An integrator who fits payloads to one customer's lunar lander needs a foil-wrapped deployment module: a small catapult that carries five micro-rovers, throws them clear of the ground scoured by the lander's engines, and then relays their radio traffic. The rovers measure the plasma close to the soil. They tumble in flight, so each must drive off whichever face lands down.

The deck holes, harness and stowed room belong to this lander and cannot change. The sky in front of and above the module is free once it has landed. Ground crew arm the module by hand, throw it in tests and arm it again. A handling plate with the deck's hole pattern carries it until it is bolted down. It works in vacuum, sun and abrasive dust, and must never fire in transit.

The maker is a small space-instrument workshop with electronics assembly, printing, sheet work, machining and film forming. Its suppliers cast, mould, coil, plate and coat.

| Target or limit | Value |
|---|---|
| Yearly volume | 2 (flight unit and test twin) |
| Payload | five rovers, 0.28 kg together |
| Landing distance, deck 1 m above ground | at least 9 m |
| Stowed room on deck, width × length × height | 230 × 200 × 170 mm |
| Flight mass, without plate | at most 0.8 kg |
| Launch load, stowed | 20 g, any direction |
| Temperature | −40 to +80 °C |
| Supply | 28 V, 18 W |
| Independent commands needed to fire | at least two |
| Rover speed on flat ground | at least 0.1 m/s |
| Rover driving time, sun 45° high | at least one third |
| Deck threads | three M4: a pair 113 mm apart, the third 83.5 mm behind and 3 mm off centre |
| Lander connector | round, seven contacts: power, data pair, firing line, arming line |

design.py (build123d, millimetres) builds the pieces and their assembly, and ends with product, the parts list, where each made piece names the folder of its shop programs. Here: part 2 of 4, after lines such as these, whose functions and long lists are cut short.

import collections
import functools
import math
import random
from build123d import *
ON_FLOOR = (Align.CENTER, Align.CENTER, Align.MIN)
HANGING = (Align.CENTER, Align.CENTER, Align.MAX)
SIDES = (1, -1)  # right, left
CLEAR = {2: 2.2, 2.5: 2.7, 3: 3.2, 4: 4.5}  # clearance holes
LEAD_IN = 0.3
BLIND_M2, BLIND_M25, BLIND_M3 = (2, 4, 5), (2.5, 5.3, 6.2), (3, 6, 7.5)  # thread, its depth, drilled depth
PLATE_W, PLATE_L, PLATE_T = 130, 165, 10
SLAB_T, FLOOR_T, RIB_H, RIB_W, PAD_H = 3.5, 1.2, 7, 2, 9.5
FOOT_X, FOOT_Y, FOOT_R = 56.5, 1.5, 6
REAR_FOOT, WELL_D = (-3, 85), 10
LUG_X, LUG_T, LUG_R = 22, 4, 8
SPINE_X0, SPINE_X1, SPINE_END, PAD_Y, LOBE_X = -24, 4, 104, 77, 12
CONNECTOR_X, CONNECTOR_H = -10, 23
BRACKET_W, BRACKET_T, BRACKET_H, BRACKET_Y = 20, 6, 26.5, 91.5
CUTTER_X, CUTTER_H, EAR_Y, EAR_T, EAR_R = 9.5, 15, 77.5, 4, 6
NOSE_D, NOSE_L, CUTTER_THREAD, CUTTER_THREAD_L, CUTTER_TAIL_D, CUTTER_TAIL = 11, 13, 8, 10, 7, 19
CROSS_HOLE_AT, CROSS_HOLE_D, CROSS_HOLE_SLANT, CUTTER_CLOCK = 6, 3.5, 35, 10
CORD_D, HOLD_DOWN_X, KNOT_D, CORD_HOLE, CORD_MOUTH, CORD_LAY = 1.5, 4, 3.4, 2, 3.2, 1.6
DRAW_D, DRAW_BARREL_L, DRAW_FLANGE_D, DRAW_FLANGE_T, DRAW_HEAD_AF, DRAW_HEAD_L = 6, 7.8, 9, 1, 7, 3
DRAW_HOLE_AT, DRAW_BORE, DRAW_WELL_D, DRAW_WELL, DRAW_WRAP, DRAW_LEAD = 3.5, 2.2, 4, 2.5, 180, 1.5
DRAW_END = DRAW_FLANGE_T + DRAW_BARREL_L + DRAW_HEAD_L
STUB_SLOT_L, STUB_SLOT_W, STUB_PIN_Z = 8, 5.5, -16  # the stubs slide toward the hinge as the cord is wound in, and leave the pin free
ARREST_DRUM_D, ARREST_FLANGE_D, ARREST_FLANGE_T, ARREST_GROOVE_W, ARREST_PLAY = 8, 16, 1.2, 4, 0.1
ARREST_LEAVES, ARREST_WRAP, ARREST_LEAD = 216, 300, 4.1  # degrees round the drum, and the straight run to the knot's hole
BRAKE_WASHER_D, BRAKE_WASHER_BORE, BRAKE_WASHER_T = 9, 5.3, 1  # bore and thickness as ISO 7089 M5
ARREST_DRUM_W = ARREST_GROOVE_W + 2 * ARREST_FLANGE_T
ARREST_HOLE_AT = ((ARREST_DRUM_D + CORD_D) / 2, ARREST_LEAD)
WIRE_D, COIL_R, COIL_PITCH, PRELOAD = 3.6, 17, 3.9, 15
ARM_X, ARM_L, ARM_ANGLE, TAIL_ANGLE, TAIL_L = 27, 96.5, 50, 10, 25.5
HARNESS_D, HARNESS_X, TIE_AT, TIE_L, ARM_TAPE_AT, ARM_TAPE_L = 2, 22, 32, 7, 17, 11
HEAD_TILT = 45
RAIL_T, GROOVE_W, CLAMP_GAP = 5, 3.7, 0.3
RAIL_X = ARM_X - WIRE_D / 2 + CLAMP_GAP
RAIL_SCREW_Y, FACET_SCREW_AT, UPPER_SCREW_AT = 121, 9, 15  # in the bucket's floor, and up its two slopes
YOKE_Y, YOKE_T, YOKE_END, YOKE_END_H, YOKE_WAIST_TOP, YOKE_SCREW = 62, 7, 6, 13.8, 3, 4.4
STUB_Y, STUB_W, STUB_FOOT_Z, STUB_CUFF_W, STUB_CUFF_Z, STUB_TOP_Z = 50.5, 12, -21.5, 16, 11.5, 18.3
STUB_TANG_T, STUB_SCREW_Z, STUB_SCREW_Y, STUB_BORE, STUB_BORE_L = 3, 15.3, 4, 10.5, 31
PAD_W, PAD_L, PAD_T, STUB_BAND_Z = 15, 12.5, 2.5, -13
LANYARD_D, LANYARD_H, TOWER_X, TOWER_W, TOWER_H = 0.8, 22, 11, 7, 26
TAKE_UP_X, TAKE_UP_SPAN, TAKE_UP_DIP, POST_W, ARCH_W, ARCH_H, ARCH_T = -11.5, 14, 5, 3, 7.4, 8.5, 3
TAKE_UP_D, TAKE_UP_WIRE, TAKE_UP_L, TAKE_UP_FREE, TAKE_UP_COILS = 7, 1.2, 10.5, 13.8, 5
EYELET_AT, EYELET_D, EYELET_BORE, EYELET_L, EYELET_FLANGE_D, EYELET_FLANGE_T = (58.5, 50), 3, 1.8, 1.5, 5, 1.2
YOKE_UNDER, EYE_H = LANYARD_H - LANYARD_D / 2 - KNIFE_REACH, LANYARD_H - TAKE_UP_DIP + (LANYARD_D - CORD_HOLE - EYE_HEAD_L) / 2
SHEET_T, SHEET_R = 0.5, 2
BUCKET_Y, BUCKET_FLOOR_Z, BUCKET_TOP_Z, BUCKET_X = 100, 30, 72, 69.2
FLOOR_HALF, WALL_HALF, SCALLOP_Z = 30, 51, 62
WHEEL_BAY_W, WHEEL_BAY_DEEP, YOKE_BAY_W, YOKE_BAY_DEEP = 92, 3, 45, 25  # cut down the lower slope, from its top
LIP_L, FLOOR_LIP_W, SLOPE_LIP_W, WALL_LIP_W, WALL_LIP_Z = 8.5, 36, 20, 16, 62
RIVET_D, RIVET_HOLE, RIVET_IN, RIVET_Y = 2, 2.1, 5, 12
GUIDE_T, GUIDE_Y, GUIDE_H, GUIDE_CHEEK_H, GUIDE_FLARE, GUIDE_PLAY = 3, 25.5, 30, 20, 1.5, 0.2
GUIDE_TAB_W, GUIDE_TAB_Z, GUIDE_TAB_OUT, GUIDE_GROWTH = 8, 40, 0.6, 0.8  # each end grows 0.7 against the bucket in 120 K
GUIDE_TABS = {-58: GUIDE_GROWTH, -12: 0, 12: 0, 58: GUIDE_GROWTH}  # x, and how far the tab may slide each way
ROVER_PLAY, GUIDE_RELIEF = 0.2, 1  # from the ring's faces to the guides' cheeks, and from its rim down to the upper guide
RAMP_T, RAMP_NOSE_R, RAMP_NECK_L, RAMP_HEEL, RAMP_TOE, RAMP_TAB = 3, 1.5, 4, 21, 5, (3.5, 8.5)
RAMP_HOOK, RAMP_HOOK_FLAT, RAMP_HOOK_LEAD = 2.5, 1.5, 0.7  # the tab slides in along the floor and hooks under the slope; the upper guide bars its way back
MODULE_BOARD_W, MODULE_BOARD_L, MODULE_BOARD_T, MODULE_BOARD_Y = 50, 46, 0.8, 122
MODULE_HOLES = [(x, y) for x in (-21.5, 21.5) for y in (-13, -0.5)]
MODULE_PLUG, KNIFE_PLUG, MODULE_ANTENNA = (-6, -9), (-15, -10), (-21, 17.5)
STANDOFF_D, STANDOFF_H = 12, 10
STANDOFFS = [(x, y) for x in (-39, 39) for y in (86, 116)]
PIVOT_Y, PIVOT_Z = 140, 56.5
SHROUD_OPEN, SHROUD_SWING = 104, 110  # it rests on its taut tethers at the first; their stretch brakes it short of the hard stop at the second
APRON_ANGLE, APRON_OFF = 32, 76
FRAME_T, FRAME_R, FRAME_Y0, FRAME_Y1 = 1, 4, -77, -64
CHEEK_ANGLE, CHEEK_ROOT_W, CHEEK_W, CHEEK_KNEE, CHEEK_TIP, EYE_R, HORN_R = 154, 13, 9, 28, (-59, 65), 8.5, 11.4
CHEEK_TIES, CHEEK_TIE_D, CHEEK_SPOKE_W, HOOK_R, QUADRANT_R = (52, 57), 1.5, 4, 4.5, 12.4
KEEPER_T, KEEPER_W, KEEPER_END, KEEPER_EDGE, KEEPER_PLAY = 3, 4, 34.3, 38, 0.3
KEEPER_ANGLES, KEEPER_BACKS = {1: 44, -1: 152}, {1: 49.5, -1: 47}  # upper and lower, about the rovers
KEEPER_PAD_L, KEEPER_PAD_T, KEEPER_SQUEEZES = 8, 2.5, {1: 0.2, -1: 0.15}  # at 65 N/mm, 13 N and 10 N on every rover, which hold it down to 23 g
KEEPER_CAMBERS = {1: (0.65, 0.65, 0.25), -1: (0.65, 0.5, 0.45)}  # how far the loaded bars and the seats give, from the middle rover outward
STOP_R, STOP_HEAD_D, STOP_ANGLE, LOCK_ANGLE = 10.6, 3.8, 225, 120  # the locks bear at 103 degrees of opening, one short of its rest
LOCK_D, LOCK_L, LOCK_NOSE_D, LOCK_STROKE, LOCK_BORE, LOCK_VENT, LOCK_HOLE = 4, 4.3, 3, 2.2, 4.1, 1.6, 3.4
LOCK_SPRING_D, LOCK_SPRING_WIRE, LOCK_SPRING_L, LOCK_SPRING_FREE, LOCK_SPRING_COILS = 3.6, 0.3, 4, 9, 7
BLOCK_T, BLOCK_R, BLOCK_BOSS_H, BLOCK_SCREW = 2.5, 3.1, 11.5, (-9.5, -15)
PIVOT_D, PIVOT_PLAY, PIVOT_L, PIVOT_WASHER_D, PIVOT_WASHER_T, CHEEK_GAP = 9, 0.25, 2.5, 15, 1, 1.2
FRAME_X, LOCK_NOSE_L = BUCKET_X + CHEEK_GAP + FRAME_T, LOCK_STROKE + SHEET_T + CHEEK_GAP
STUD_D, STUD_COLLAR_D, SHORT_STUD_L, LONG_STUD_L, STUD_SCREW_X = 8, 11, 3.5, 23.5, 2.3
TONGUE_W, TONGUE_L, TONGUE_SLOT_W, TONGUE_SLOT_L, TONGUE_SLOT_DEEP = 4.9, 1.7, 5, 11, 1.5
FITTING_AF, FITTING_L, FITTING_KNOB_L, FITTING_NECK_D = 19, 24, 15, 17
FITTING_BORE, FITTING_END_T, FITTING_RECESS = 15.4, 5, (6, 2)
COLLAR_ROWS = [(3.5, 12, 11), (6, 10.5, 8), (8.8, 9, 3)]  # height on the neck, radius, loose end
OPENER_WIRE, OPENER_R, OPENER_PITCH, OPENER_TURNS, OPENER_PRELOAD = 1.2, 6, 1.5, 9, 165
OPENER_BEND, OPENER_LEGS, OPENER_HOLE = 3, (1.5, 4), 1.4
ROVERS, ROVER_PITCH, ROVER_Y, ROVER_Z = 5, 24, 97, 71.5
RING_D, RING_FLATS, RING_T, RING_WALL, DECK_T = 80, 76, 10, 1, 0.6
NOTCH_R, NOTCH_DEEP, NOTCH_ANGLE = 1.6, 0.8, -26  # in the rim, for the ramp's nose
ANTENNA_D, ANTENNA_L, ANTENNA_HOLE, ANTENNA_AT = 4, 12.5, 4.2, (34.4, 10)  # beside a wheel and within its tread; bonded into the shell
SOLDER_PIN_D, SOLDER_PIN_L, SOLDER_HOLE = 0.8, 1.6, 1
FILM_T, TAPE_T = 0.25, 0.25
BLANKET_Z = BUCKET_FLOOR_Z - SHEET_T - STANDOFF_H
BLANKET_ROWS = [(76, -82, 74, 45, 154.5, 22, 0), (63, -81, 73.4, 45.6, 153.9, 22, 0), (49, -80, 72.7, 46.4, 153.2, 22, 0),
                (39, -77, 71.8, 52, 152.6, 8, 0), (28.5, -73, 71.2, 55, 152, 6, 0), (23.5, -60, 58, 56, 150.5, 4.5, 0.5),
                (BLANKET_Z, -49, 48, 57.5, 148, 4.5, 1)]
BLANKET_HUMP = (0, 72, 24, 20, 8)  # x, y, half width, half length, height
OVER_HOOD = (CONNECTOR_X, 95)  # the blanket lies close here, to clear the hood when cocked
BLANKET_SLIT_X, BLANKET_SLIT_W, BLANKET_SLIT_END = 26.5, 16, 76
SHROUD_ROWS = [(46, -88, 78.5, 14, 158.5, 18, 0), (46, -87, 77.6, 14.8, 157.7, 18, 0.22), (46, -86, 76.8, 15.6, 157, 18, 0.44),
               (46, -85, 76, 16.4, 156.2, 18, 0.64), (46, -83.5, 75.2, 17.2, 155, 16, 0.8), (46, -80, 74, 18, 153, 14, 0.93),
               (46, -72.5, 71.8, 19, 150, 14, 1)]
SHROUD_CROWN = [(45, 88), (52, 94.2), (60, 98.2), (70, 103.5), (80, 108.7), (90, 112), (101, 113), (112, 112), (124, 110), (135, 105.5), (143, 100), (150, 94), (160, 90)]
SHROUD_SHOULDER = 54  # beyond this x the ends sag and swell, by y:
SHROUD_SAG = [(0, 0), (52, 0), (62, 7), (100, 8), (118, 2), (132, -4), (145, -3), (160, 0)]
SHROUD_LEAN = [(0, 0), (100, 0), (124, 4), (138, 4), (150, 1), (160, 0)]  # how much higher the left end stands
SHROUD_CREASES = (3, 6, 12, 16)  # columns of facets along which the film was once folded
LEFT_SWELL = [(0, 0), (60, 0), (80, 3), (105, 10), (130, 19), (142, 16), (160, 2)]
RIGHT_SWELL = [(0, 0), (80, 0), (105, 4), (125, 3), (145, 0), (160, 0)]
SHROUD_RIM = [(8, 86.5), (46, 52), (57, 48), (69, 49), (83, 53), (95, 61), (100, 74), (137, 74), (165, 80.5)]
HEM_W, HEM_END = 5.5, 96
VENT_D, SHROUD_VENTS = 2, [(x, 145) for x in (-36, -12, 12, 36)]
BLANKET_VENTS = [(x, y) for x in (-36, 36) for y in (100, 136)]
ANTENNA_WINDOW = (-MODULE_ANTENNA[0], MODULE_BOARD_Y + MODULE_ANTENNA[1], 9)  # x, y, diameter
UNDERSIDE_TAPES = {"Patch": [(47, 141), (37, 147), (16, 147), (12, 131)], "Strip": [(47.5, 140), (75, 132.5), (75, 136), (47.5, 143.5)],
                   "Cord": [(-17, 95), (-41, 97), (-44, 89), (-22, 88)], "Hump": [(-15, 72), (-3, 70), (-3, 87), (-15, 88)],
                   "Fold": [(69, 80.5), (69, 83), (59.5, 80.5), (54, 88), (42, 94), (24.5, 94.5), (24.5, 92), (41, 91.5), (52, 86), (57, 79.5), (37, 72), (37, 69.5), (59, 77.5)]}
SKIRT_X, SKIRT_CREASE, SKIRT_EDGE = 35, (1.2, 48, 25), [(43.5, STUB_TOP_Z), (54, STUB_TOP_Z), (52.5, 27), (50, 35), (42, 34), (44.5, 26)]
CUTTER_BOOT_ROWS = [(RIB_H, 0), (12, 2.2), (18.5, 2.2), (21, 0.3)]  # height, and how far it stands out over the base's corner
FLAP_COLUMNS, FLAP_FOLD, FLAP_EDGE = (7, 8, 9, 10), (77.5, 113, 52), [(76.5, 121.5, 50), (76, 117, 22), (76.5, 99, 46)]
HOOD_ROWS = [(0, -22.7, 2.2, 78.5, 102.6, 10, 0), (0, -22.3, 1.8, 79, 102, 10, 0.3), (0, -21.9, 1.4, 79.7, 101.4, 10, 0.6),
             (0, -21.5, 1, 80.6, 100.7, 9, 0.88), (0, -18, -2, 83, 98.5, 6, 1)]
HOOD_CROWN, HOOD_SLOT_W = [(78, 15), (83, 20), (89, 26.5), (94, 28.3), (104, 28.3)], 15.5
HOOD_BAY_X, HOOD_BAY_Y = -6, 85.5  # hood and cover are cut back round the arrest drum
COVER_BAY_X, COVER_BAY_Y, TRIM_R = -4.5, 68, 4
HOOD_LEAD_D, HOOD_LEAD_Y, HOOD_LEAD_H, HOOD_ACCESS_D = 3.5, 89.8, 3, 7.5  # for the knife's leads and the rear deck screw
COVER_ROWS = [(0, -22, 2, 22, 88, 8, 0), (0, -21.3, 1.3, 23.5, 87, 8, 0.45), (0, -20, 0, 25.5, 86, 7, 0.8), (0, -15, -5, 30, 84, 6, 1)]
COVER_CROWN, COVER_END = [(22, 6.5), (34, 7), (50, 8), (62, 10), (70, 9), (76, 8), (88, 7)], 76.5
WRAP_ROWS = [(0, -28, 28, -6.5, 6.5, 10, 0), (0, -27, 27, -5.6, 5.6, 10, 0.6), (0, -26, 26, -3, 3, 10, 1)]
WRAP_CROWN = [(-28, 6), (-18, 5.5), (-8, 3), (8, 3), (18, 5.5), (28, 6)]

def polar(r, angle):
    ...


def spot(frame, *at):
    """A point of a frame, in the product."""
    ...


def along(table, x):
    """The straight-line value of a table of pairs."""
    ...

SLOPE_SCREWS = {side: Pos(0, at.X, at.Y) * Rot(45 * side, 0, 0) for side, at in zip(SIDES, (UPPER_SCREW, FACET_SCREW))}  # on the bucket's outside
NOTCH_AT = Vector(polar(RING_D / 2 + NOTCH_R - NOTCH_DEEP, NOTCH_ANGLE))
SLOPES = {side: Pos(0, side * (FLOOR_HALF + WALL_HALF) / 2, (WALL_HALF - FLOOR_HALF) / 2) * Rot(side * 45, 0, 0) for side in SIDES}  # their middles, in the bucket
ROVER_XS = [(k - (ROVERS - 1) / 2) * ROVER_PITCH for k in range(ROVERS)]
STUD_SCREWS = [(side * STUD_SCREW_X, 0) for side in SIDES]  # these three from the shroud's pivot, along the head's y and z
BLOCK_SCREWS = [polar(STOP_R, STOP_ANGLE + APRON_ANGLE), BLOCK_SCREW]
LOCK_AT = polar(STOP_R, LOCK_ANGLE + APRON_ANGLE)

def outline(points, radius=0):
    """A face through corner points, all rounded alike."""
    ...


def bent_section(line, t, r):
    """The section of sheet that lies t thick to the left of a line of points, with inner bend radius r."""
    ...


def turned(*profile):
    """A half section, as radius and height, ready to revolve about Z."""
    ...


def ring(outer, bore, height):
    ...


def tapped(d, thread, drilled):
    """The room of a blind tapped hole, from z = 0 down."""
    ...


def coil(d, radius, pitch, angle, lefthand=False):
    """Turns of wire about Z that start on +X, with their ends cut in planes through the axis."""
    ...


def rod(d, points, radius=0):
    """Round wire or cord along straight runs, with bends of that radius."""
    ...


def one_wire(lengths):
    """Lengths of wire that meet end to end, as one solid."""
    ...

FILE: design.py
def make_lanyard_spring():
    return ring(TAKE_UP_D, TAKE_UP_D - 2 * TAKE_UP_WIRE, TAKE_UP_L)


def make_lanyard_eyelet():
    """Its flange stands on z = 0."""
    with BuildPart() as eyelet:
        Cylinder(EYELET_FLANGE_D / 2, EYELET_FLANGE_T, align=ON_FLOOR)
        Cylinder(EYELET_D / 2, EYELET_L, align=HANGING)
        Hole(EYELET_BORE / 2)
        fillet(eyelet.edges().filter_by(GeomType.CIRCLE).group_by(SortBy.RADIUS)[0].sort_by(Axis.Z)[-1], EYELET_FLANGE_T)
    return eyelet.part


def stub_side():
    half = [(STUB_W / 2, STUB_FOOT_Z), (STUB_W / 2, 0), (STUB_CUFF_W / 2, STUB_CUFF_Z - 2), (STUB_CUFF_W / 2 - 0.5, STUB_TOP_Z)]
    with BuildSketch(Plane.YZ, mode=Mode.PRIVATE) as side:
        add(outline(half + [(-y, z) for y, z in half[::-1]]))
        fillet([v for v in side.vertices() if abs(v.Y) < 0.01], 10)
    return side.sketch


def make_stub():
    """Its tang lies against the rail on x = 0."""
    side = stub_side()
    with BuildPart() as stub:
        extrude(side, amount=STUB_W)
        with Locations((STUB_TANG_T, 0, STUB_CUFF_Z)):
            Box(STUB_W, 2 * STUB_CUFF_W, STUB_W, align=(Align.MIN, Align.CENTER, Align.MIN), mode=Mode.SUBTRACT)
        with Locations(*[Pos(0, side * STUB_SCREW_Y, STUB_SCREW_Z) * Rot(0, 90, 0) for side in SIDES]):
            Hole(CLEAR[2.5] / 2)
        with Locations((STUB_W / 2, 0, STUB_FOOT_Z)):
            Cylinder(STUB_BORE / 2, STUB_BORE_L, align=ON_FLOOR, mode=Mode.SUBTRACT)
        with BuildSketch(Plane.YZ):  # for the safety pin
            with Locations((0, STUB_PIN_Z)):
                SlotOverall(STUB_SLOT_L, STUB_SLOT_W)
        extrude(amount=STUB_W, mode=Mode.SUBTRACT)
    return stub.part


def make_stub_pad():
    with BuildPart() as pad:
        with BuildSketch():
            RectangleRounded(PAD_W, PAD_L, 1)
        extrude(amount=PAD_T)
    return pad.part


def make_bucket():
    """A trough about the middle of its floor, whose inside lies on z = 0."""
    rise, top = WALL_HALF - FLOOR_HALF, BUCKET_TOP_Z - BUCKET_FLOOR_Z
    half = [(WALL_HALF, top), (WALL_HALF, rise), (FLOOR_HALF, 0)]
    rail_x, rivet_x = RAIL_X + RAIL_T / 2, BUCKET_X - RIVET_IN
    with BuildPart() as bucket:
        extrude(Plane.YZ * bent_section(half + [(-y, z) for y, z in half[::-1]], SHEET_T, SHEET_R), amount=BUCKET_X, both=True)
        with BuildSketch():  # floor
            with Locations(*[(side * rail_x, RAIL_SCREW_Y - BUCKET_Y) for side in SIDES]):
                Circle(CLEAR[2.5] / 2)
            with Locations(*[(x, y + MODULE_BOARD_Y - BUCKET_Y) for x, y in MODULE_HOLES]):
                Circle(CLEAR[2] / 2)
            with GridLocations(2 * rivet_x, 2 * RIVET_Y, 2, 2):
                Circle(RIVET_HOLE / 2)
            for x, slide in GUIDE_TABS.items():
                with Locations(*[(x, side * GUIDE_Y) for side in SIDES]):
                    Rectangle(GUIDE_TAB_W + GUIDE_PLAY + 2 * slide, GUIDE_T + GUIDE_PLAY)
            RectangleRounded(32, 42, 4)
            with GridLocations(107, 0, 2, 1):
                RectangleRounded(13, 42, 4)
            with GridLocations(66, 0, 2, 1):
                with Locations((0, -0.5)):
                    RectangleRounded(22, 11, 4)
        extrude(amount=-SHEET_T, mode=Mode.SUBTRACT)
        for side in SIDES:
            with BuildSketch(SLOPES[side]):  # the upper slope carries the ramps
                with GridLocations(2 * rivet_x, 0, 2, 1):
                    Circle(RIVET_HOLE / 2)
                if side > 0:
                    with GridLocations(ROVER_PITCH, 0, ROVERS - 1, 1):
                        RectangleRounded(8.5, 21, 4)
                    with Locations((0, sum(RAMP_TAB) / 2 - rise / math.sqrt(2))):
                        with GridLocations(ROVER_PITCH, 0, ROVERS, 1):
                            Rectangle(RAMP_T + GUIDE_PLAY, RAMP_TAB[1] - RAMP_TAB[0] + GUIDE_PLAY)
                else:
                    with GridLocations(92, 0, 2, 1):
                        RectangleRounded(22, 14, 4)
            with BuildSketch(Plane.XZ.offset(side * WALL_HALF)):  # walls, cut down where the wheels pass
                with Locations((0, WALL_LIP_Z - BUCKET_FLOOR_Z)):
                    with GridLocations(2 * rivet_x, 0, 2, 1):
                        Circle(RIVET_HOLE / 2)
                with Locations((0, top)):
                    RectangleRounded(2 * (rivet_x - RIVET_IN), 2 * (BUCKET_TOP_Z - SCALLOP_Z), 6)
            extrude(amount=1, both=True, mode=Mode.SUBTRACT)
        with BuildSketch(SLOPES[-1]):  # bays for the wide wheels and for the yoke
            for width, deep in ((WHEEL_BAY_W, WHEEL_BAY_DEEP), (YOKE_BAY_W, YOKE_BAY_DEEP)):
                with Locations((0, deep - rise / math.sqrt(2))):
                    RectangleRounded(width, top, 1.5, align=(Align.CENTER, Align.MAX))
        extrude(amount=rise, both=True, mode=Mode.SUBTRACT)
        with Locations(*[Pos(side * rail_x, -BUCKET_Y, -BUCKET_FLOOR_Z) * place for side in SIDES for place in SLOPE_SCREWS.values()]):
            Hole(CLEAR[2.5] / 2, 2)
    return bucket.part


def make_end_plate():
    """Its outer face lies on z = 0; x runs across the bucket, y up from the floor. Both ends take the same piece."""
    rise, top, lip_y = WALL_HALF - FLOOR_HALF, BUCKET_TOP_Z - BUCKET_FLOOR_Z, WALL_LIP_Z - BUCKET_FLOOR_Z
    back = SHEET_T + SHEET_R + 0.5
    mitre = back * math.tan(math.pi / 8)
    half = [(FLOOR_HALF - mitre, back), (WALL_HALF - back, rise + mitre), (WALL_HALF - back, top)]
    lips = [(Rot(0, 0, -90), FLOOR_LIP_W, (-RIVET_Y, RIVET_Y))]  # place, width, rivets
    lips += [(Pos(side * x, y) * Rot(0, 0, side * turn - 90), width, (0,)) for side in SIDES
             for x, y, turn, width in ((WALL_HALF, lip_y, 90, WALL_LIP_W), (FLOOR_HALF + rise / 2, rise / 2, 45, SLOPE_LIP_W))]
    lip = bent_section([(-back, 0), (0, 0), (0, LIP_L)], SHEET_T, SHEET_R)
    pivot = Vector(PIVOT_Y - BUCKET_Y, PIVOT_Z - BUCKET_FLOOR_Z)
    with BuildPart() as plate:
        with BuildSketch():
            add(outline(half + [(-x, y) for x, y in half[::-1]]))
            with Locations((0, top / 2 + 0.5)):
                RectangleRounded(42, 31, 5, mode=Mode.SUBTRACT)
            for side in SIDES:
                with Locations(*[(side * (pivot.X + x), pivot.Y + y) for x, y in STUD_SCREWS + BLOCK_SCREWS]):
                    Circle(CLEAR[2] / 2, mode=Mode.SUBTRACT)
                with Locations((side * (pivot.X + LOCK_AT[0]), pivot.Y + LOCK_AT[1])):
                    Circle(LOCK_HOLE / 2, mode=Mode.SUBTRACT)  # clear of the lock, whose load the block takes
                with Locations((side * (BUCKET_Y - EYELET_AT[0]), EYELET_AT[1] - BUCKET_FLOOR_Z)):
                    Circle((EYELET_D + GUIDE_PLAY) / 2, mode=Mode.SUBTRACT)
                with Locations((side * GUIDE_Y, GUIDE_TAB_Z - BUCKET_FLOOR_Z)):
                    Rectangle(GUIDE_T + GUIDE_PLAY, GUIDE_TAB_W + GUIDE_PLAY, mode=Mode.SUBTRACT)
        extrude(amount=SHEET_T)
        for place, width, rivets in lips:
            extrude(place * (Plane.XZ * lip), amount=width / 2, both=True)
            with Locations(*[place * Pos(0, y, RIVET_IN) * Rot(0, 90, 0) for y in rivets]):
                Hole(RIVET_HOLE / 2, 1)
    return plate.part


def guide(side):
    """A comb with five slots; the rovers' rings rest on the lower comb's bottoms. The cheeks hold the metal rim, and flare away below the cells."""
    length, width = 2 * (BUCKET_X - SHEET_T - GUIDE_GROWTH), RING_T + 2 * ROVER_PLAY
    reach = GUIDE_Y - GUIDE_T / 2 - side * (ROVER_Y - BUCKET_Y)
    bottom = ROVER_Z - BUCKET_FLOOR_Z - math.sqrt((RING_D / 2) ** 2 - reach ** 2) - GUIDE_RELIEF * (side > 0)
    half = [(width / 2, bottom), (width / 2, GUIDE_CHEEK_H), (width / 2 + GUIDE_FLARE, GUIDE_H)]
    with BuildPart() as comb:
        with BuildSketch():
            Rectangle(length, GUIDE_H, align=(Align.CENTER, Align.MIN))
            with Locations(*[(x, 0) for x in GUIDE_TABS]):
                Rectangle(GUIDE_TAB_W, 2 * (SHEET_T + GUIDE_TAB_OUT))
            with Locations((0, GUIDE_TAB_Z - BUCKET_FLOOR_Z)):
                Rectangle(2 * (BUCKET_X + GUIDE_TAB_OUT), GUIDE_TAB_W)
            for x in ROVER_XS:
                add(Pos(x, 0) * outline(half + [(-a, b) for a, b in half[::-1]]), mode=Mode.SUBTRACT)
                if side > 0:  # it stands over the ramps' toes
                    with Locations((x, 0)):
                        Rectangle(RAMP_T + GUIDE_PLAY + 2 * GUIDE_GROWTH * abs(x) / BUCKET_X, 2 * RAMP_TOE, mode=Mode.SUBTRACT)
            with Locations((0, GUIDE_H / 2)):
                with GridLocations(ROVER_PITCH, 0, ROVERS + 1, 1):
                    SlotOverall(GUIDE_H - 8, 7, rotation=90, mode=Mode.SUBTRACT)
        extrude(amount=GUIDE_T)
    return comb.part


def make_upper_guide():
    return guide(1)


def make_lower_guide():
    return guide(-1)


def make_short_ramp():
    """In a rover's mid-plane. Its nose sits in the ring's notch, and the swing tips the ring up over it: all five move alike, whatever the friction."""
    nose = Vector(ROVER_Y - BUCKET_Y, ROVER_Z - BUCKET_FLOOR_Z) + NOTCH_AT + Vector(polar(RAMP_NOSE_R - NOTCH_R, NOTCH_ANGLE))
    front, behind = GUIDE_Y - GUIDE_T / 2, GUIDE_Y + GUIDE_T / 2 + 0.1
    slope = lambda s, out=0: Vector(FLOOR_HALF, 0) + Vector(polar(s, 45)) + Vector(out, 0)
    low, high = RAMP_TAB[0], RAMP_TAB[1] - SHEET_T - GUIDE_PLAY / 2
    tab = [slope(low), slope(low, RAMP_HOOK), slope(high - RAMP_HOOK_LEAD, RAMP_HOOK), slope(high, RAMP_HOOK_FLAT), slope(high)]
    neck = [nose + p for p in ((RAMP_NOSE_R, -RAMP_NECK_L), (RAMP_NOSE_R, 0), (-RAMP_NOSE_R, 0), (-RAMP_NOSE_R, -RAMP_NECK_L))]
    with BuildPart() as horn:
        with BuildSketch():
            add(outline([(front, 0), (FLOOR_HALF - 1.2, 0), slope(1.2), *tab, slope(RAMP_HEEL), *neck, (behind, RAMP_TOE + 2), (behind, RAMP_TOE), (front, RAMP_TOE)]))
            with Locations(nose):
                Circle(RAMP_NOSE_R)
        extrude(amount=RAMP_T)
    return horn.part


def make_module_board():
    with BuildPart() as board:
        with BuildSketch():
            RectangleRounded(MODULE_BOARD_W, MODULE_BOARD_L, 2)
            with Locations(*MODULE_HOLES):
                Circle(CLEAR[2] / 2, mode=Mode.SUBTRACT)
            with Locations(MODULE_ANTENNA):
                Circle(SOLDER_HOLE / 2, mode=Mode.SUBTRACT)
        extrude(amount=MODULE_BOARD_T)
    return board.part


def make_blanket_standoff():
    return ring(STANDOFF_D, 0, STANDOFF_H)


# ---------------------------------------------------------------- shroud hinge

KNEE = Vector(polar(CHEEK_KNEE, CHEEK_ANGLE))
CHEEK_EYELETS = [KNEE + (Vector(CHEEK_TIP) - KNEE).normalized() * s for s in CHEEK_TIES]  # for tether and lanyard; both stay above the end plate


def keeper_seat(side):
    """In a cheek's plane: the middle of the rovers, with x toward a keeper."""
    return Rot(0, 0, -APRON_ANGLE) * Pos(ROVER_Y - PIVOT_Y, ROVER_Z - PIVOT_Z) * Rot(0, 0, KEEPER_ANGLES[side])


def make_shroud_frame():
    """About the pivot; the shroud's apron is bonded to the web. The cheeks are cranked to swing past the blanket's rim."""
    root = APRON_OFF - FRAME_T - FRAME_R - 0.6
    channel = [(FRAME_X, root), (FRAME_X, APRON_OFF), (-FRAME_X, APRON_OFF), (-FRAME_X, root)]
    tip, tenon = Vector(CHEEK_TIP), KEEPER_END + KEEPER_W / 2
    neck = [(FRAME_Y0, root), (FRAME_Y0, root - 2), (FRAME_Y1 - 5, root - 2), tip + (0, -5.5), tip + (6, 0), (FRAME_Y1 + 9, root)]
    notch, opened = KEEPER_T + GUIDE_PLAY, STOP_ANGLE + SHROUD_SWING
    beside = -(notch + CHEEK_SPOKE_W) / 2
    bars = [(Vector(), KNEE, CHEEK_ROOT_W), (KNEE, tip, CHEEK_W), (spot(keeper_seat(1), -8, beside), spot(keeper_seat(1), tenon - 1, beside), CHEEK_SPOKE_W),
            (spot(keeper_seat(-1), tenon + 1, 14), spot(keeper_seat(-1), tenon + 1, 0), CHEEK_SPOKE_W)]
    with BuildPart() as frame:
        extrude(Plane.XZ.offset(-FRAME_Y1) * bent_section(channel, FRAME_T, FRAME_R), amount=FRAME_Y1 - FRAME_Y0, dir=(0, -1, 0))
        with BuildSketch(Plane.XY.offset(APRON_OFF)):
            with Locations((0, (FRAME_Y0 + FRAME_Y1) / 2)):
                with GridLocations(26, 0, 5, 1):
                    SlotOverall(22, 6)
        extrude(amount=-FRAME_T, mode=Mode.SUBTRACT)
        with BuildSketch(Plane.YZ.offset(FRAME_X - FRAME_T), Plane.YZ.offset(-FRAME_X)):  # cheeks
            with Locations(Rot(0, 0, STOP_ANGLE) * Pos(0, -STOP_HEAD_D / 2)):  # quadrant: its edge meets the stop when shut, and the lock when open
                Rectangle(QUADRANT_R, QUADRANT_R, align=(Align.MIN, Align.MAX))
            Circle(QUADRANT_R, mode=Mode.INTERSECT)
            Circle(EYE_R)
            for a, b, width in bars:
                SlotCenterPoint((a + b) / 2, b, width)
            add(outline(neck))
            add(Rot(0, 0, opened) * outline([(0, STOP_HEAD_D / 2), (HORN_R, STOP_HEAD_D / 2), (HORN_R - 1, 5), (0, EYE_R - 1)]))  # meets the stop when open
            for side in SIDES:  # hooks: the rovers press the keepers home
                with Locations(keeper_seat(side) * Pos(tenon, 0)):
                    Circle(HOOK_R)
                    with Locations((-KEEPER_W / 2, 0)):
                        Rectangle(2 * KEEPER_W, notch, mode=Mode.SUBTRACT)
            Circle(PIVOT_D / 2, mode=Mode.SUBTRACT)
            with Locations((OPENER_R, OPENER_BEND)):
                Circle(OPENER_HOLE / 2, mode=Mode.SUBTRACT)
            with Locations(*CHEEK_EYELETS):
                Circle(CHEEK_TIE_D / 2, mode=Mode.SUBTRACT)
        extrude(amount=FRAME_T)
    return frame.part


def keeper_lands(side):
    """Where a keeper's pads lie: along the bar, and out from the rovers' middle. The lands are cambered, so that the bowed bar presses all five alike."""
    flat = RING_D / 2 + KEEPER_PAD_T - KEEPER_SQUEEZES[side]
    return [(x, flat - KEEPER_CAMBERS[side][abs(k - ROVERS // 2)]) for k, x in enumerate(ROVER_XS)]


def keeper(side):
    """A bar across the shut shroud, whose pads press the rovers into their seats; y points away from them, and notches hold them by their rims."""
    slot = RING_T / 2 + KEEPER_PLAY
    shoulder = ROVER_XS[-1] + slot
    half = [(shoulder + 3, KEEPER_EDGE), (shoulder + 9, KEEPER_END), (FRAME_X, KEEPER_END), (FRAME_X, KEEPER_END + KEEPER_W),
            (shoulder + 15, KEEPER_END + KEEPER_W), (shoulder + 1, KEEPER_BACKS[side])]
    with BuildPart() as bar:
        with BuildSketch():
            add(outline(half + [(-x, y) for x, y in half[::-1]]))
            for x, land in keeper_lands(side):
                notch = [(slot + 1.2, KEEPER_EDGE), (slot, KEEPER_EDGE + 1.2), (slot, land)]
                add(Pos(x, 0) * outline(notch + [(-a, b) for a, b in notch[::-1]]), mode=Mode.SUBTRACT)
        extrude(amount=KEEPER_T)
    return bar.part


def make_upper_keeper():
    return keeper(1)


def make_lower_keeper():
    return keeper(-1)


def make_keeper_pad():
    """Of PTFE-faced silicone: the face slides off the ring as the shroud opens."""
    with BuildPart() as pad:
        Box(KEEPER_PAD_L, KEEPER_T, KEEPER_PAD_T, align=(Align.CENTER, Align.MIN, Align.MIN))
    return pad.part


def make_right_block():
    """Backs the thin end plate, on z = 0, behind the shroud's stud and stop, and houses the lock."""
    with BuildPart() as block:
        with BuildSketch():
            add(outline([STUD_SCREWS[0], *BLOCK_SCREWS, LOCK_AT]))
            offset(amount=BLOCK_R)
        extrude(amount=-BLOCK_T)
        with Locations(LOCK_AT):
            Cylinder(BLOCK_R, BLOCK_BOSS_H, rotation=(0, 180, 0), align=ON_FLOOR)
            CounterBoreHole(LOCK_VENT / 2, LOCK_BORE / 2, LOCK_STROKE + LOCK_L + LOCK_SPRING_L)
        with Locations(*[Pos(x, y, -BLOCK_T) * Rot(180, 0, 0) for x, y in STUD_SCREWS]):
            CounterSinkHole(CLEAR[2] / 2, SUNK_HEAD_D / 2, counter_sink_angle=90)
        with Locations(*BLOCK_SCREWS):
            Hole(2 / 2)  # M2
    return block.part


def make_left_block():
    right = make_right_block()
    with BuildPart() as block:
        mirror(right, Plane.XY)
    return block.part


def make_lock_pin():
    """Its shoulder lies on z = 0. The nose rides on the frame's quadrant, and springs out behind it; both are pressed back to shut the shroud."""
    r, nose, tip = LOCK_D / 2, LOCK_NOSE_D / 2, LOCK_NOSE_L
    with BuildPart() as pin:
        revolve(turned((0, -LOCK_L), (r, -LOCK_L), (r, 0), (nose, 0), (nose, tip - 0.1), (nose - 0.1, tip), (0, tip)), Axis.Z)
    return pin.part


def make_lock_spring():
    return ring(LOCK_SPRING_D, LOCK_SPRING_D - 2 * LOCK_SPRING_WIRE, LOCK_SPRING_L)


def make_pivot_washer():
    return ring(PIVOT_WASHER_D, PIVOT_D, PIVOT_WASHER_T)


def stud_profile(*beyond):
    journal, collar = (PIVOT_D - PIVOT_PLAY) / 2, STUD_COLLAR_D / 2
    return turned((0, 0), (journal - 0.15, 0), (journal, LEAD_IN), (journal, PIVOT_L), (collar, PIVOT_L), (collar, SHORT_STUD_L), *beyond)


def make_pivot_stud():
    with BuildPart() as stud:
        revolve(stud_profile((0, SHORT_STUD_L)), Axis.Z)
        with Locations(*STUD_SCREWS):
            Hole(2 / 2)  # M2
    return stud.part


def make_spring_stud():
    """Two screws side by side in its foot, and the tongue in the fitting, take the spring's torque."""
    with BuildPart() as stud:
        revolve(stud_profile((STUD_D / 2, SHORT_STUD_L), (STUD_D / 2, LONG_STUD_L), (0, LONG_STUD_L)), Axis.Z)
        with Locations(*[(side * (TONGUE_W + STUD_D) / 2, 0, LONG_STUD_L) for side in SIDES]):
            Box(STUD_D, STUD_D, TONGUE_L, align=HANGING, mode=Mode.SUBTRACT)
        with Locations((0, 0, LONG_STUD_L)):
            add(tapped(*BLIND_M3), mode=Mode.SUBTRACT)
        with Locations(*[Pos(polar(x, -APRON_ANGLE)) * Rot(180, 0, 0) for x, _ in STUD_SCREWS]):
            add(tapped(*BLIND_M2), mode=Mode.SUBTRACT)
    return stud.part


def make_shroud_spring():
    """A left-hand coil with a leg along the axis at each end."""
    low = OPENER_LEGS[0] + OPENER_BEND
    high = low + OPENER_TURNS * OPENER_PITCH
    lengths = [Pos(0, 0, low) * turn for turn in coil(OPENER_WIRE, OPENER_R, OPENER_PITCH, 360 * OPENER_TURNS, lefthand=True)]
    for way, z, leg in ((1, low, OPENER_LEGS[0]), (-1, high, OPENER_LEGS[1])):
        with BuildLine(mode=Mode.PRIVATE) as path:
            bend = TangentArc((OPENER_R, 0, z), (OPENER_R, way * OPENER_BEND, z - way * OPENER_BEND), tangent=(0, way, 0))
            Line(bend @ 1, bend @ 1 - Vector(0, 0, way * leg))
        lengths.append(Solid.sweep(Face(Wire.make_circle(OPENER_WIRE / 2, Plane((OPENER_R, 0, z), z_dir=(0, 1, 0)))), path.wire()))
    with BuildPart() as spring:
        add(one_wire(lengths))
    return spring.part


def make_fitting():
    """The dark cap over the shroud's spring; its mouth lies on z = 0. It takes the spring's leg, is wound up, and drops on the stud's tongue."""
    corner, knob = FITTING_AF / 2 + 1, FITTING_L - FITTING_KNOB_L
    with BuildPart() as cap:
        revolve(turned((0, 0), (FITTING_NECK_D / 2, 0), (FITTING_NECK_D / 2, knob), (corner, knob + 2), (corner, FITTING_L - 2.5),
                       (corner - 2.5, FITTING_L), (0, FITTING_L)), Axis.Z)
        with BuildSketch():
            RegularPolygon(FITTING_AF / 2, 8, major_radius=False)
        extrude(amount=FITTING_L, mode=Mode.INTERSECT)
        Cylinder(FITTING_BORE / 2, FITTING_L - FITTING_END_T, align=ON_FLOOR, mode=Mode.SUBTRACT)
        with Locations((0, 0, FITTING_L)):
            CounterBoreHole(CLEAR[3] / 2, FITTING_RECESS[0] / 2, FITTING_RECESS[1])
        with BuildSketch(Plane.XY.offset(FITTING_L - FITTING_END_T)):
            SlotOverall(TONGUE_SLOT_L, TONGUE_SLOT_W, rotation=90)
        extrude(amount=TONGUE_SLOT_DEEP, mode=Mode.SUBTRACT)
        with Locations((OPENER_R, -OPENER_BEND, FITTING_L)):
            Hole(OPENER_HOLE / 2, FITTING_END_T)
    return cap.part


# ---------------------------------------------------------------- films

def faceted(loops):
    """The solid that flat facets enclose."""
    return Solid(Shell([Face(Wire.make_polygon(loop)) for loop in loops])).fix()


def skin(facets, inner, outer):
    """The thin solid between two sets of points for the same facets."""
    sides = [tuple(sorted((f[k], f[k - 2]))) for f in facets for k in range(3)]
    loops = [[face[key] for key in facet] for face in (inner, outer) for facet in facets]
    for (a, b), count in collections.Counter(sides).items():
        loops += [[inner[a], inner[b], outer[b]], [inner[a], outer[b], outer[a]]] * (count == 1)
    return faceted(loops)

class Film:
    """A crinkled skin of flat facets, lofted through rows; every facet keeps its draft along Z."""

    def __init__(self, rows, cells, lift, crease, pleat, folds=0, creases=(), swell=lambda x, y: 0, smooth=lambda p: False):
        nx, ny = cells
        self.way = -1 if rows[-1][0] < rows[0][0] else 1
        luck, crown = random.Random(1), len(rows) - 1
        edge = [(i, 0) for i in range(nx)] + [(nx, j) for j in range(ny)] + [(i, ny) for i in range(nx, 0, -1)] + [(0, j) for j in range(ny, 0, -1)]
        pleats = {cell: (pleat * luck.uniform(0.4, 1) * (luck.random() < (0.8 if k % 2 else 0.2)), luck.uniform(0.55, 1.3) * crown) for k, cell in enumerate(edge)}

        def place(row, i, j):
            z, x0, x1, y0, y1, n, share = rows[row]
            depth, start = pleats.get((i, j), (0, 0))  # a pleat opens from some row down to the rim
            s, t, out = 2 * i / nx - 1, 2 * j / ny - 1, depth * min(max((start - row) / 1.5, 0), 1)
            full = max(abs(s), abs(t)) / ((abs(s) ** n + abs(t) ** n) ** (1 / n) or 1)
            x, y = (x0 + x1) / 2 + ((x1 - x0) / 2 + out) * s * full, (y0 + y1) / 2 + ((y1 - y0) / 2 + out / 3) * t * full
            return Vector(x + swell(x, y), y, z + share * lift(x, y))

        ridges, falling = {}, set()
        for _ in range(folds):  # long folds run slantwise over the crown, and lean to one side
            i, j, length, lean = luck.randrange(nx), luck.randrange(-2, ny), luck.randrange(3, 8), luck.choice(SIDES)
            di = luck.choice((1, 1, 0, -1) if j > ny / 3 else (-1, -1, 0))
            for k in range(length):
                key, height = (crown, i + di * k, j + k), math.sin(math.pi * (k + 0.5) / length)
                if 0 < key[1] < nx and 0 < key[2] < ny:
                    ridges[key] = (height, (place(crown, key[1] + lean, key[2]) - place(*key)) * 0.55 * height)
                if di < 0:
                    falling.add((crown, key[1] - 1, key[2]))
        ridges |= {(crown, i, j): (0.7, (place(crown, i + 1, j) - place(crown, i, j)) * 0.7) for i in creases for j in range(1, 3 * ny // 4)}
        quads = [[(crown, i, j), (crown, i + 1, j), (crown, i + 1, j + 1), (crown, i, j + 1)] for i in range(nx) for j in range(ny)]
        quads += [[(row, *a), (row, *b), (row + 1, *b), (row + 1, *a)] for row in range(crown) for a, b in zip(edge, edge[1:] + edge[:1])]
        self.facets = []
        for quad in quads:
            a, b, c, d = quad[1:] + quad[:1] if quad[0] in falling or quad[0] not in ridges and luck.random() < 0.4 else quad
            self.facets += [(a, b, c)[::self.way], (a, c, d)[::self.way]]
        self.points = {key: place(*key) for key in dict.fromkeys(key for quad in quads for key in quad)}
        self.rim = [(0, *cell) for cell in edge]
        self.around = {key: [] for key in self.points}
        for facet in self.facets:
            for key in facet:
                self.around[key].append(facet)
        normals = {key: self.normal(key) for key in self.points}
        for key, p in list(self.points.items()):
            if key[0] == 0 or smooth(p):
                continue
            draft, n = min(self.draft(key), 0.03), normals[key].normalized()
            wander = Vector(*(luck.uniform(-1, 1) for _ in range(3))) * (0 if key[1:] in pleats else 0.7 * crease)
            height, wander = ridges.get(key, (luck.random() * (0.4 if folds and key[1:] not in pleats else 1), wander))
            step = n * (crease * height) + wander - n * wander.dot(n)
            for part in (1, 0.6, 0.3, 0.15, 0):
                self.points[key] = p + step * part
                if self.draft(key) >= (draft if key[1:] in pleats else min(0.35, 10 * draft)):
                    break

    def facing(self, facet):
        a, b, c = (self.points[key] for key in facet)
        return (b - a).cross(c - a).normalized()

    def draft(self, key):
        return min(self.way * self.facing(facet).Z for facet in self.around[key])

    def normal(self, key):
        ways = [self.facing(facet) for facet in self.around[key]]
        mean = sum(ways, Vector()) / len(ways)
        mean = Vector(mean.X, mean.Y, 0) if key[0] == 0 else mean
        return mean / mean.dot(mean)

    def patch(self, facets, middle):
        """Those of some facets that hang together, edge to edge, with the one nearest a point."""
        found = [min(facets, key=lambda f: (sum((self.points[key] for key in f), Vector()) / 3 - middle).length)]
        for facet in found:
            found += [f for f in facets if f not in found and len(set(f) & set(facet)) == 2]
        return found

    def layer(self, low, high, near=None):
        """The skin between two heights over the form; with near, only the facets that reach into that box."""
        facets = self.facets
        if near:
            reach = lambda f, k: [tuple(self.points[key])[k] for key in f]
            facets = [f for f in facets if all(max(reach(f, k)) > tuple(near.min)[k] - 1 and min(reach(f, k)) < tuple(near.max)[k] + 1 for k in range(3))]
            facets = self.patch(facets, near.center())
        keys = {key for facet in facets for key in facet}
        return skin(facets, *({key: self.points[key] + self.normal(key) * h for key in keys} for h in (low, high)))

    def tape(self, window):
        """Tape stuck on the skin, where it lies within a solid."""
        with BuildPart() as strip:
            add(self.layer(FILM_T, FILM_T + TAPE_T, window.bounding_box()))
            add(window, mode=Mode.INTERSECT)
        return strip.part.solids().sort_by(SortBy.VOLUME)[-1]


def apron_z(y):
    return PIVOT_Z + APRON_OFF / math.cos(math.radians(APRON_ANGLE)) + (y - PIVOT_Y) * math.tan(math.radians(APRON_ANGLE))


@functools.cache
def blanket_film():
    x0, y0, wide, long, high = BLANKET_HUMP
    hump = lambda x, y: -high * max(0, 1 - ((x - x0) / wide) ** 2 - ((y - y0) / long) ** 2)
    flat = lambda p: p.Z < BLANKET_Z + 1 and any(math.dist((p.X, p.Y), at) < STANDOFF_D for at in [*STANDOFFS, OVER_HOOD])
    return Film(BLANKET_ROWS, (18, 14), hump, 1.9, 0.9, folds=32, smooth=flat)


@functools.cache
def shroud_film():
    crown = [(y, apron_z(y)) for y in (0, 40)] + SHROUD_CROWN
    toward_end = lambda x: min(max((abs(x) - SHROUD_SHOULDER) / 20, 0), 1)
    lift = lambda x, y: along(crown, y) + along(SHROUD_LEAN, y) * (1 - x / BUCKET_X) / 2 - (x < 0) * toward_end(x) * along(SHROUD_SAG, y) - SHROUD_ROWS[0][0]
    swell = lambda x, y: toward_end(x) * (along(RIGHT_SWELL, y) if x > 0 else -along(LEFT_SWELL, y))
    return Film(SHROUD_ROWS, (22, 20), lift, 2, 2.2, folds=70, creases=SHROUD_CREASES, swell=swell, smooth=lambda p: p.Y < 41 and abs(p.X + 25) < 35)


@functools.cache
def hood_film():
    return Film(HOOD_ROWS, (6, 6), lambda x, y: along(HOOD_CROWN, y), 0.9, 0.6)


@functools.cache
def cover_film():
    return Film(COVER_ROWS, (3, 11), lambda x, y: along(COVER_CROWN, y), 1.2, 0.6)


@functools.cache
def wrap_film():
    return Film(WRAP_ROWS, (13, 2), lambda x, y: along(WRAP_CROWN, x), 1.1, 0.9)


BLANKET_HOLES = [(0, YOKE_Y - 1, 6), (TAKE_UP_X, YOKE_Y, 10.5), (TOWER_X, YOKE_Y - 1, 10), (HOLD_DOWN_X, 88.5, 11), ANTENNA_WINDOW,  # x, y, diameter
                 *[(x, y, VENT_D) for x, y in BLANKET_VENTS]]


def make_blanket():
    with BuildPart() as blanket:
        add(blanket_film().layer(0, FILM_T))
        with BuildSketch():  # slits for the arms, holes for the cords, the take-up and the knife, vents
            with Locations(*[(side * BLANKET_SLIT_X, BLANKET_SLIT_END / 2) for side in SIDES]):
                SlotOverall(BLANKET_SLIT_END, BLANKET_SLIT_W, rotation=90)
            for x, y, d in BLANKET_HOLES:
                with Locations((x, y)):
                    Circle(d / 2)
        extrude(amount=BUCKET_Y, mode=Mode.SUBTRACT)
        with Locations(Pos(BUCKET_X, PIVOT_Y, PIVOT_Z) * Rot(0, 90, 0)):
            Hole(FITTING_NECK_D / 2 + 0.5, 10)
    return blanket.part


def shroud_rim():
    with BuildLine(mode=Mode.PRIVATE) as rim:
        FilletPolyline(*SHROUD_RIM, radius=8)
    return rim.wire()


def make_shroud():
    rim, (first, last) = shroud_rim(), (SHROUD_RIM[0], SHROUD_RIM[-1])
    with BuildPart() as shroud:
        add(shroud_film().layer(0, FILM_T))
        with BuildSketch(Plane.YZ):  # hem and side flaps
            with BuildLine():
                add(rim)
                Polyline(last, (last[0], 0), (first[0], 0), first)
            make_face()
        extrude(amount=PLATE_W, both=True, mode=Mode.SUBTRACT)
        with Locations(*SHROUD_VENTS):
            Cylinder(VENT_D / 2, PLATE_W, align=ON_FLOOR, mode=Mode.SUBTRACT)
    return shroud.part


def wrap(film, x0, x1, y0, y1):
    """A film cover with a flat bonding flange, trimmed to a rectangle."""
    with BuildPart() as cover:
        add(film.layer(0, FILM_T))
        with BuildSketch():
            Rectangle(2 * PLATE_W, 2 * PLATE_L)
            add(outline([film.points[key] + film.normal(key) * (FILM_T / 3) for key in film.rim]), mode=Mode.SUBTRACT)
        extrude(amount=FILM_T)
        extrude(outline([(x0, y0), (x1, y0), (x1, y1), (x0, y1)]), amount=PLATE_W, both=True, mode=Mode.INTERSECT)
    return cover.part


def make_connector_hood():
    cover = wrap(hood_film(), SPINE_X0, SPINE_X1 - 0.5, PAD_Y + 0.2, SPINE_END - 0.5)
    with BuildPart() as hood:
        add(cover)
        with BuildSketch(Plane.XZ.offset(-SPINE_END)):
            with Locations((CONNECTOR_X, 0)):
                SlotCenterToCenter(2 * (CONNECTOR_H - PAD_H), HOOD_SLOT_W, rotation=90)
        extrude(amount=BRACKET_T, mode=Mode.SUBTRACT)
        with BuildSketch(Pos(HOOD_BAY_X, HOOD_BAY_Y)):
            RectangleRounded(2 * LUG_X, LUG_X, TRIM_R, align=Align.MAX)
        extrude(amount=2 * BRACKET_H, mode=Mode.SUBTRACT)
        with Locations(Pos(SPINE_X1, HOOD_LEAD_Y, HOOD_LEAD_H) * Rot(0, 90, 0)):
            Hole(HOOD_LEAD_D / 2, BRACKET_T)
        with Locations(REAR_FOOT):
            Hole(HOOD_ACCESS_D / 2)
    return hood.part


def make_hood_tape():
    """It is peeled back to reach the rear deck screw."""
    return hood_film().tape(Pos(HOOD_BAY_X, REAR_FOOT[1], 12) * Box(HOOD_ACCESS_D + 2, HOOD_ACCESS_D + 5, BRACKET_H, align=(Align.MIN, Align.CENTER, Align.MIN)))


def make_crown_tape():
    """A band of foil over the top of the hood."""
    return hood_film().tape(side_window([(BRACKET_Y + 2, 22), (BRACKET_Y + BRACKET_T + 2, 22), (BRACKET_Y + BRACKET_T + 2, 32), (BRACKET_Y + 2, 32)], SPINE_X0, SPINE_X1))


def make_cutter_boot():
    """Crinkled foil over the knife's tail and the loop of its leads; it goes on after arming."""
    luck, r, x0, y0 = random.Random(1), FOOT_R - 1, SPINE_X1 + 0.2, EAR_Y + CUTTER_TAIL
    bows = [[Vector(LOBE_X - r, SPINE_END - r, z) + Vector(polar(r + out * luck.uniform(0.8, 1.2), a)) for a in range(-20, 120, 26)] for z, out in CUTTER_BOOT_ROWS]
    rings = [[Vector(x0, y0, bow[0].Z), *bow] for bow in bows]
    with BuildPart() as foil:
        add(wound(rings))
        add(wound([[Vector(p.X - TAPE_T, p.Y - TAPE_T, max(p.Z - TAPE_T, RIB_H + TAPE_T)) for p in points] for points in rings]), mode=Mode.SUBTRACT)
    return foil.part


def make_spine_cover():
    formed = wrap(cover_film(), SPINE_X0, SPINE_X1, COVER_ROWS[0][3] - 1, COVER_END)
    with BuildPart() as cover:
        add(formed)
        with BuildSketch(Pos(COVER_BAY_X, COVER_BAY_Y)):
            RectangleRounded(2 * LUG_X, LUG_X, TRIM_R, align=(Align.MAX, Align.MIN))
        extrude(amount=BRACKET_H, mode=Mode.SUBTRACT)
    return cover.part


def make_cross_wrap():
    return wrap(wrap_film(), LUG_T - LUG_X + 0.3, LUG_X - LUG_T - 0.3, -LUG_R, LUG_R)


def side_window(points, x0, x1):
    """A prism along x."""
    return Solid.extrude(Plane.YZ.offset(x0) * outline(points), (x1 - x0, 0, 0))


def make_hem_tape():
    line = [Vector(p) for p in SHROUD_RIM if p[0] < HEM_END]
    ways = [(line[min(k + 1, len(line) - 1)] - line[max(k - 1, 0)]).normalized() for k in range(len(line))]
    edges = [[p + Vector(-w.Y, w.X) * off for p, w in zip(line, ways)] for off in (0.2, HEM_W)]
    return shroud_film().tape(side_window(edges[0] + edges[1][::-1], -100, 100))


def make_dart_tape():
    return shroud_film().tape(side_window([(100, 78), (108, 80), (109, 103), (101, 103)], 68, 90))


def make_corner_tape():
    return shroud_film().tape(side_window([(131, 76), (165, 81), (165, 100), (139, 104), (131, 92)], 54, 90))


def make_seam_tape():
    return shroud_film().tape(side_window([(138, 88), (150, 88), (150, 120), (138, 120)], -79, -30))


def make_root_tape():
    """Round the root of the fitting."""
    patch = side_window([(124, 40), (140, 31), (160, 36), (160, 71), (126, 71)], 56, 90)
    return blanket_film().tape(patch - Solid.make_cylinder(FITTING_NECK_D / 2 + 0.7, 30, Plane((BUCKET_X - 10, PIVOT_Y, PIVOT_Z), z_dir=(1, 0, 0))))


def underside_tape(name):
    """The patch is plain polyimide, and closes the antenna's window."""
    plan = outline(UNDERSIDE_TAPES[name]) - Pos(ANTENNA_WINDOW[:2]) * Face(Wire.make_circle(ANTENNA_D / 2 + 0.5))
    return blanket_film().tape(Solid.extrude(plan.face(), (0, 0, BUCKET_FLOOR_Z)))


def make_side_tape():
    return blanket_film().tape(side_window([(54, 36), (72, 38), (72, 47), (54, 47)], 62, 90))


def make_side_flap():
    """The folded corner that hangs from the blanket's right side."""
    film = blanket_film()
    end = max(i for _, i, _ in film.rim)
    stuck = [(row, end, j) for row in (0, 1) for j in FLAP_COLUMNS]
    loose = {(-1, end, k): Vector(p) for k, p in enumerate([FLAP_FOLD, *FLAP_EDGE])}
    fold, *edge = [*loose, *stuck[len(FLAP_COLUMNS):]]
    facets = [f for f in film.facets if set(f) <= set(stuck)] + [(fold, edge[k - 1], edge[k]) for k in range(len(edge))]
    inner = {key: film.points[key] + film.normal(key) * FILM_T for key in stuck} | loose
    with BuildPart() as flap:
        add(skin(facets, inner, {key: p + (TAPE_T, 0, 0) for key, p in inner.items()}))
    return flap.part


def spine_tape(side):
    """Along an edge of the spine's cover."""
    return cover_film().tape(side_window([(30, 0.5), (67, 0.5), (67, 4), (30, 4)], *sorted((CONNECTOR_X, CONNECTOR_X + side * LUG_X))))


def slit_tape(side):
    x0, x1 = sorted(side * (BLANKET_SLIT_X + way * (BLANKET_SLIT_W / 2 + 4)) for way in SIDES)
    return blanket_film().tape(side_window([(35, 33), (60, 33), (60, 74), (35, 74)], x0, x1))


def wound(rings):
    """The faceted solid through rings of points."""
    loops = [loop for low, high in zip(rings, rings[1:]) for k in range(len(low)) for loop in ([low[k - 1], low[k], high[k]], [low[k - 1], high[k], high[k - 1]])]
    return faceted([rings[0], *loops, rings[-1]])


def make_fitting_collar():
    """Crinkled tape wound round the fitting's neck; its loose end hangs down."""
    luck, down = random.Random(1), -90 - HEAD_TILT - APRON_ANGLE
    rings = [[Vector(*polar(r + luck.uniform(0, 2) + tail * (k == 0), down + 30 * k), z) for k in range(12)] for z, r, tail in COLLAR_ROWS]
    with BuildPart() as tape:
        add(wound(rings))
        add(wound([[Vector(0.95 * p.X, 0.95 * p.Y, min(p.Z, COLLAR_ROWS[-1][0] - 0.8)) for p in points] for points in rings]), mode=Mode.SUBTRACT)
        Hole(FITTING_NECK_D / 2)
    return tape.part


def stub_wrap(levels):
    """Crinkled tape wound round a stub; levels are pairs of height and half width."""
    luck, side = random.Random(1), stub_side()
    corners = [(1, 1), (0, 1), (-1, 1), (-1, 0), (-1, -1), (0, -1), (1, -1), (1, 0)]
    rings = [[Vector(STUB_W / 2 + a * (STUB_W / 2 + luck.uniform(0.2, 1.3)), b * (half + luck.uniform(0.2, 1.1)), z) for a, b in corners] for z, half in levels]
    with BuildPart() as tape:
        add(wound(rings))
        extrude(side, amount=STUB_W, mode=Mode.SUBTRACT)
    return tape.part


def make_stub_band():
    """It covers the safety pin's slots."""
    return stub_wrap([(z, STUB_W / 2) for z in (STUB_FOOT_Z + 0.3, STUB_PIN_Z, STUB_BAND_Z - 0.2)])


def make_stub_sleeve():
    return stub_wrap([(z, STUB_W / 2) for z in (STUB_BAND_Z, -8, -4, -0.2)])


def make_stub_boot():
    """Crinkled foil over the stub's shoulder and screws."""
    luck, half = random.Random(1), STUB_CUFF_W / 2 - 0.6
    rings = [[Vector(STUB_TANG_T, -half, z), *[Vector(out - luck.uniform(0, 1.2), half * k / 2, z) for k in range(-2, 3)], Vector(STUB_TANG_T, half, z)]
             for z, out in ((STUB_CUFF_Z, STUB_W), (STUB_SCREW_Z, STUB_W - 1.5), (STUB_TOP_Z, STUB_W - 4.5))]
    with BuildPart() as foil:
        add(wound(rings))
        add(wound([[Vector(p.X - TAPE_T, 0.96 * p.Y, p.Z - TAPE_T) for p in points] for points in rings]), mode=Mode.SUBTRACT)
    return foil.part


def make_stub_skirt():
    """The foil that stands from a stub's boot up to the blanket."""
    points = dict(enumerate([*[Vector(0, y, z) for y, z in SKIRT_EDGE], Vector(SKIRT_CREASE)]))
    middle = len(SKIRT_EDGE)
    with BuildPart() as foil:
        add(skin([(middle, k, (k + 1) % middle) for k in range(middle)], points, {key: p + (TAPE_T, 0, 0) for key, p in points.items()}))
    return foil.part


def make_arm_tape():
    return ring(WIRE_D + 2 * TAPE_T, WIRE_D, ARM_TAPE_L)


def make_stub_cuff():
    return stub_wrap([(0, STUB_W / 2), (4.5, (STUB_W + STUB_CUFF_W) / 4), (STUB_CUFF_Z - 2, STUB_CUFF_W / 2)])


def make_harness_tie():
    """Tape wound round the right arm, which lies on Z, and the harness beside it."""
    with BuildPart() as tie:
        for grow, mode in ((TAPE_T, Mode.ADD), (0, Mode.SUBTRACT)):
            with BuildSketch():
                with Locations(((HARNESS_X - ARM_X) / 2, 0)):
                    SlotCenterToCenter(ARM_X - HARNESS_X, WIRE_D + 2 * grow)
            extrude(amount=TIE_L, mode=mode)
    return tie.part


# ---------------------------------------------------------------- cords

def knot_height(hole):
    """How far a stopper knot's middle stands over the hole that it closes."""
    return math.sqrt(KNOT_D ** 2 - hole ** 2) / 2


def make_arrest_cord():
    """It ends the throw. It is knotted over the middle of the yoke, and outside the drum's flange; the knots are sealed with epoxy."""
    r, last = ARREST_HOLE_AT[0], BRAKE_WASHER_T + ARREST_DRUM_W - ARREST_FLANGE_T - CORD_LAY / 2
    first = ARREST * Rot(0, 0, ARREST_LEAVES) * Pos(0, 0, last - CORD_LAY * ARREST_WRAP / 360)
    knots = [spot(YOKE, 0, 0, YOKE_WAIST_TOP + knot_height(CORD_MOUTH) + 0.2),
             spot(ARREST_DRUM, *ARREST_HOLE_AT, BRAKE_WASHER_T + ARREST_DRUM_W + knot_height(CORD_HOLE))]
    lengths = [rod(CORD_D, [spot(first, r, 0, 0), spot(first, r, -r, 0), spot(YOKE, 0, 0, YOKE_UNDER), knots[0]], 3 * CORD_D),
               *[first * turn for turn in coil(CORD_D, r, CORD_LAY, ARREST_WRAP)],
               rod(CORD_D, [spot(ARREST_DRUM, r, 0, last), spot(ARREST_DRUM, *ARREST_HOLE_AT, last), knots[1]], CORD_HOLE / 2)]
    with BuildPart() as cord:
        add(one_wire(lengths))
        with Locations(*knots):
            Sphere(KNOT_D / 2)
    return cord.part


def make_hold_down_cord():
    """Spliced round the spring's bridge and knotted in the windlass. Cocked, it runs straight from the bridge to the barrel, where nearly three turns take the load off the knot."""
    r, strand = (DRAW_D + CORD_D) / 2, 0.45 * CORD_D
    eye, slant = WIRE_D / 2 + strand, CUTTER * Pos(0, 0, CROSS_HOLE_AT) * Rot(-90 - CROSS_HOLE_SLANT, 0, 0)
    first = DRAW * Rot(0, 0, -DRAW_LEAD_ANGLE) * Pos(0, 0, DRAW_HOLE_AT)
    last = first * Rot(0, 0, -DRAW_WRAP) * Pos(0, 0, CORD_LAY * DRAW_WRAP / 360)
    knot, mouth = spot(DRAW, 0, 0, DRAW_END - DRAW_WELL + knot_height(DRAW_BORE)), spot(slant, 0, 0, NOSE_D / 2)
    up = (BRIDGE.position - mouth).normalized()
    lengths = [rod(CORD_D, [spot(first, r, 0, 0), spot(first, r, DRAW_LEAD, 0), first.position, knot], 0.6 * CORD_D),
               *[first * turn for turn in coil(CORD_D, r, CORD_LAY, DRAW_WRAP, lefthand=True)],
               rod(CORD_D, [spot(last, r, 0, 0), spot(last, r, -1, 0), spot(slant, -CORD_D / 2, 0, -NOSE_D / 2 - 1), mouth, BRIDGE.position - up * eye], CORD_D)]
    with BuildPart() as cord:
        add(one_wire(lengths))
        with Locations(BRIDGE * Rot(0, 90, 0)):
            Torus(eye, strand)
        with Locations(knot):
            Sphere(KNOT_D / 2)
    return cord.part


# ---------------------------------------------------------------- rover

def ring_outline(inset):
    with BuildSketch(mode=Mode.PRIVATE) as disc:
        Circle(RING_D / 2 - inset)
        Rectangle(RING_FLATS - 2 * inset, RING_D, mode=Mode.INTERSECT)
        with Locations(*[(side * NOTCH_AT.X, NOTCH_AT.Y) for side in SIDES]):
            Circle(NOTCH_R + inset, mode=Mode.SUBTRACT)
            if not inset:  # the notch runs out downward, so that the ring lifts straight off the ramp
                Rectangle(2 * NOTCH_R, 2 * NOTCH_R, align=(Align.CENTER, Align.MAX), mode=Mode.SUBTRACT)
    return disc.sketch
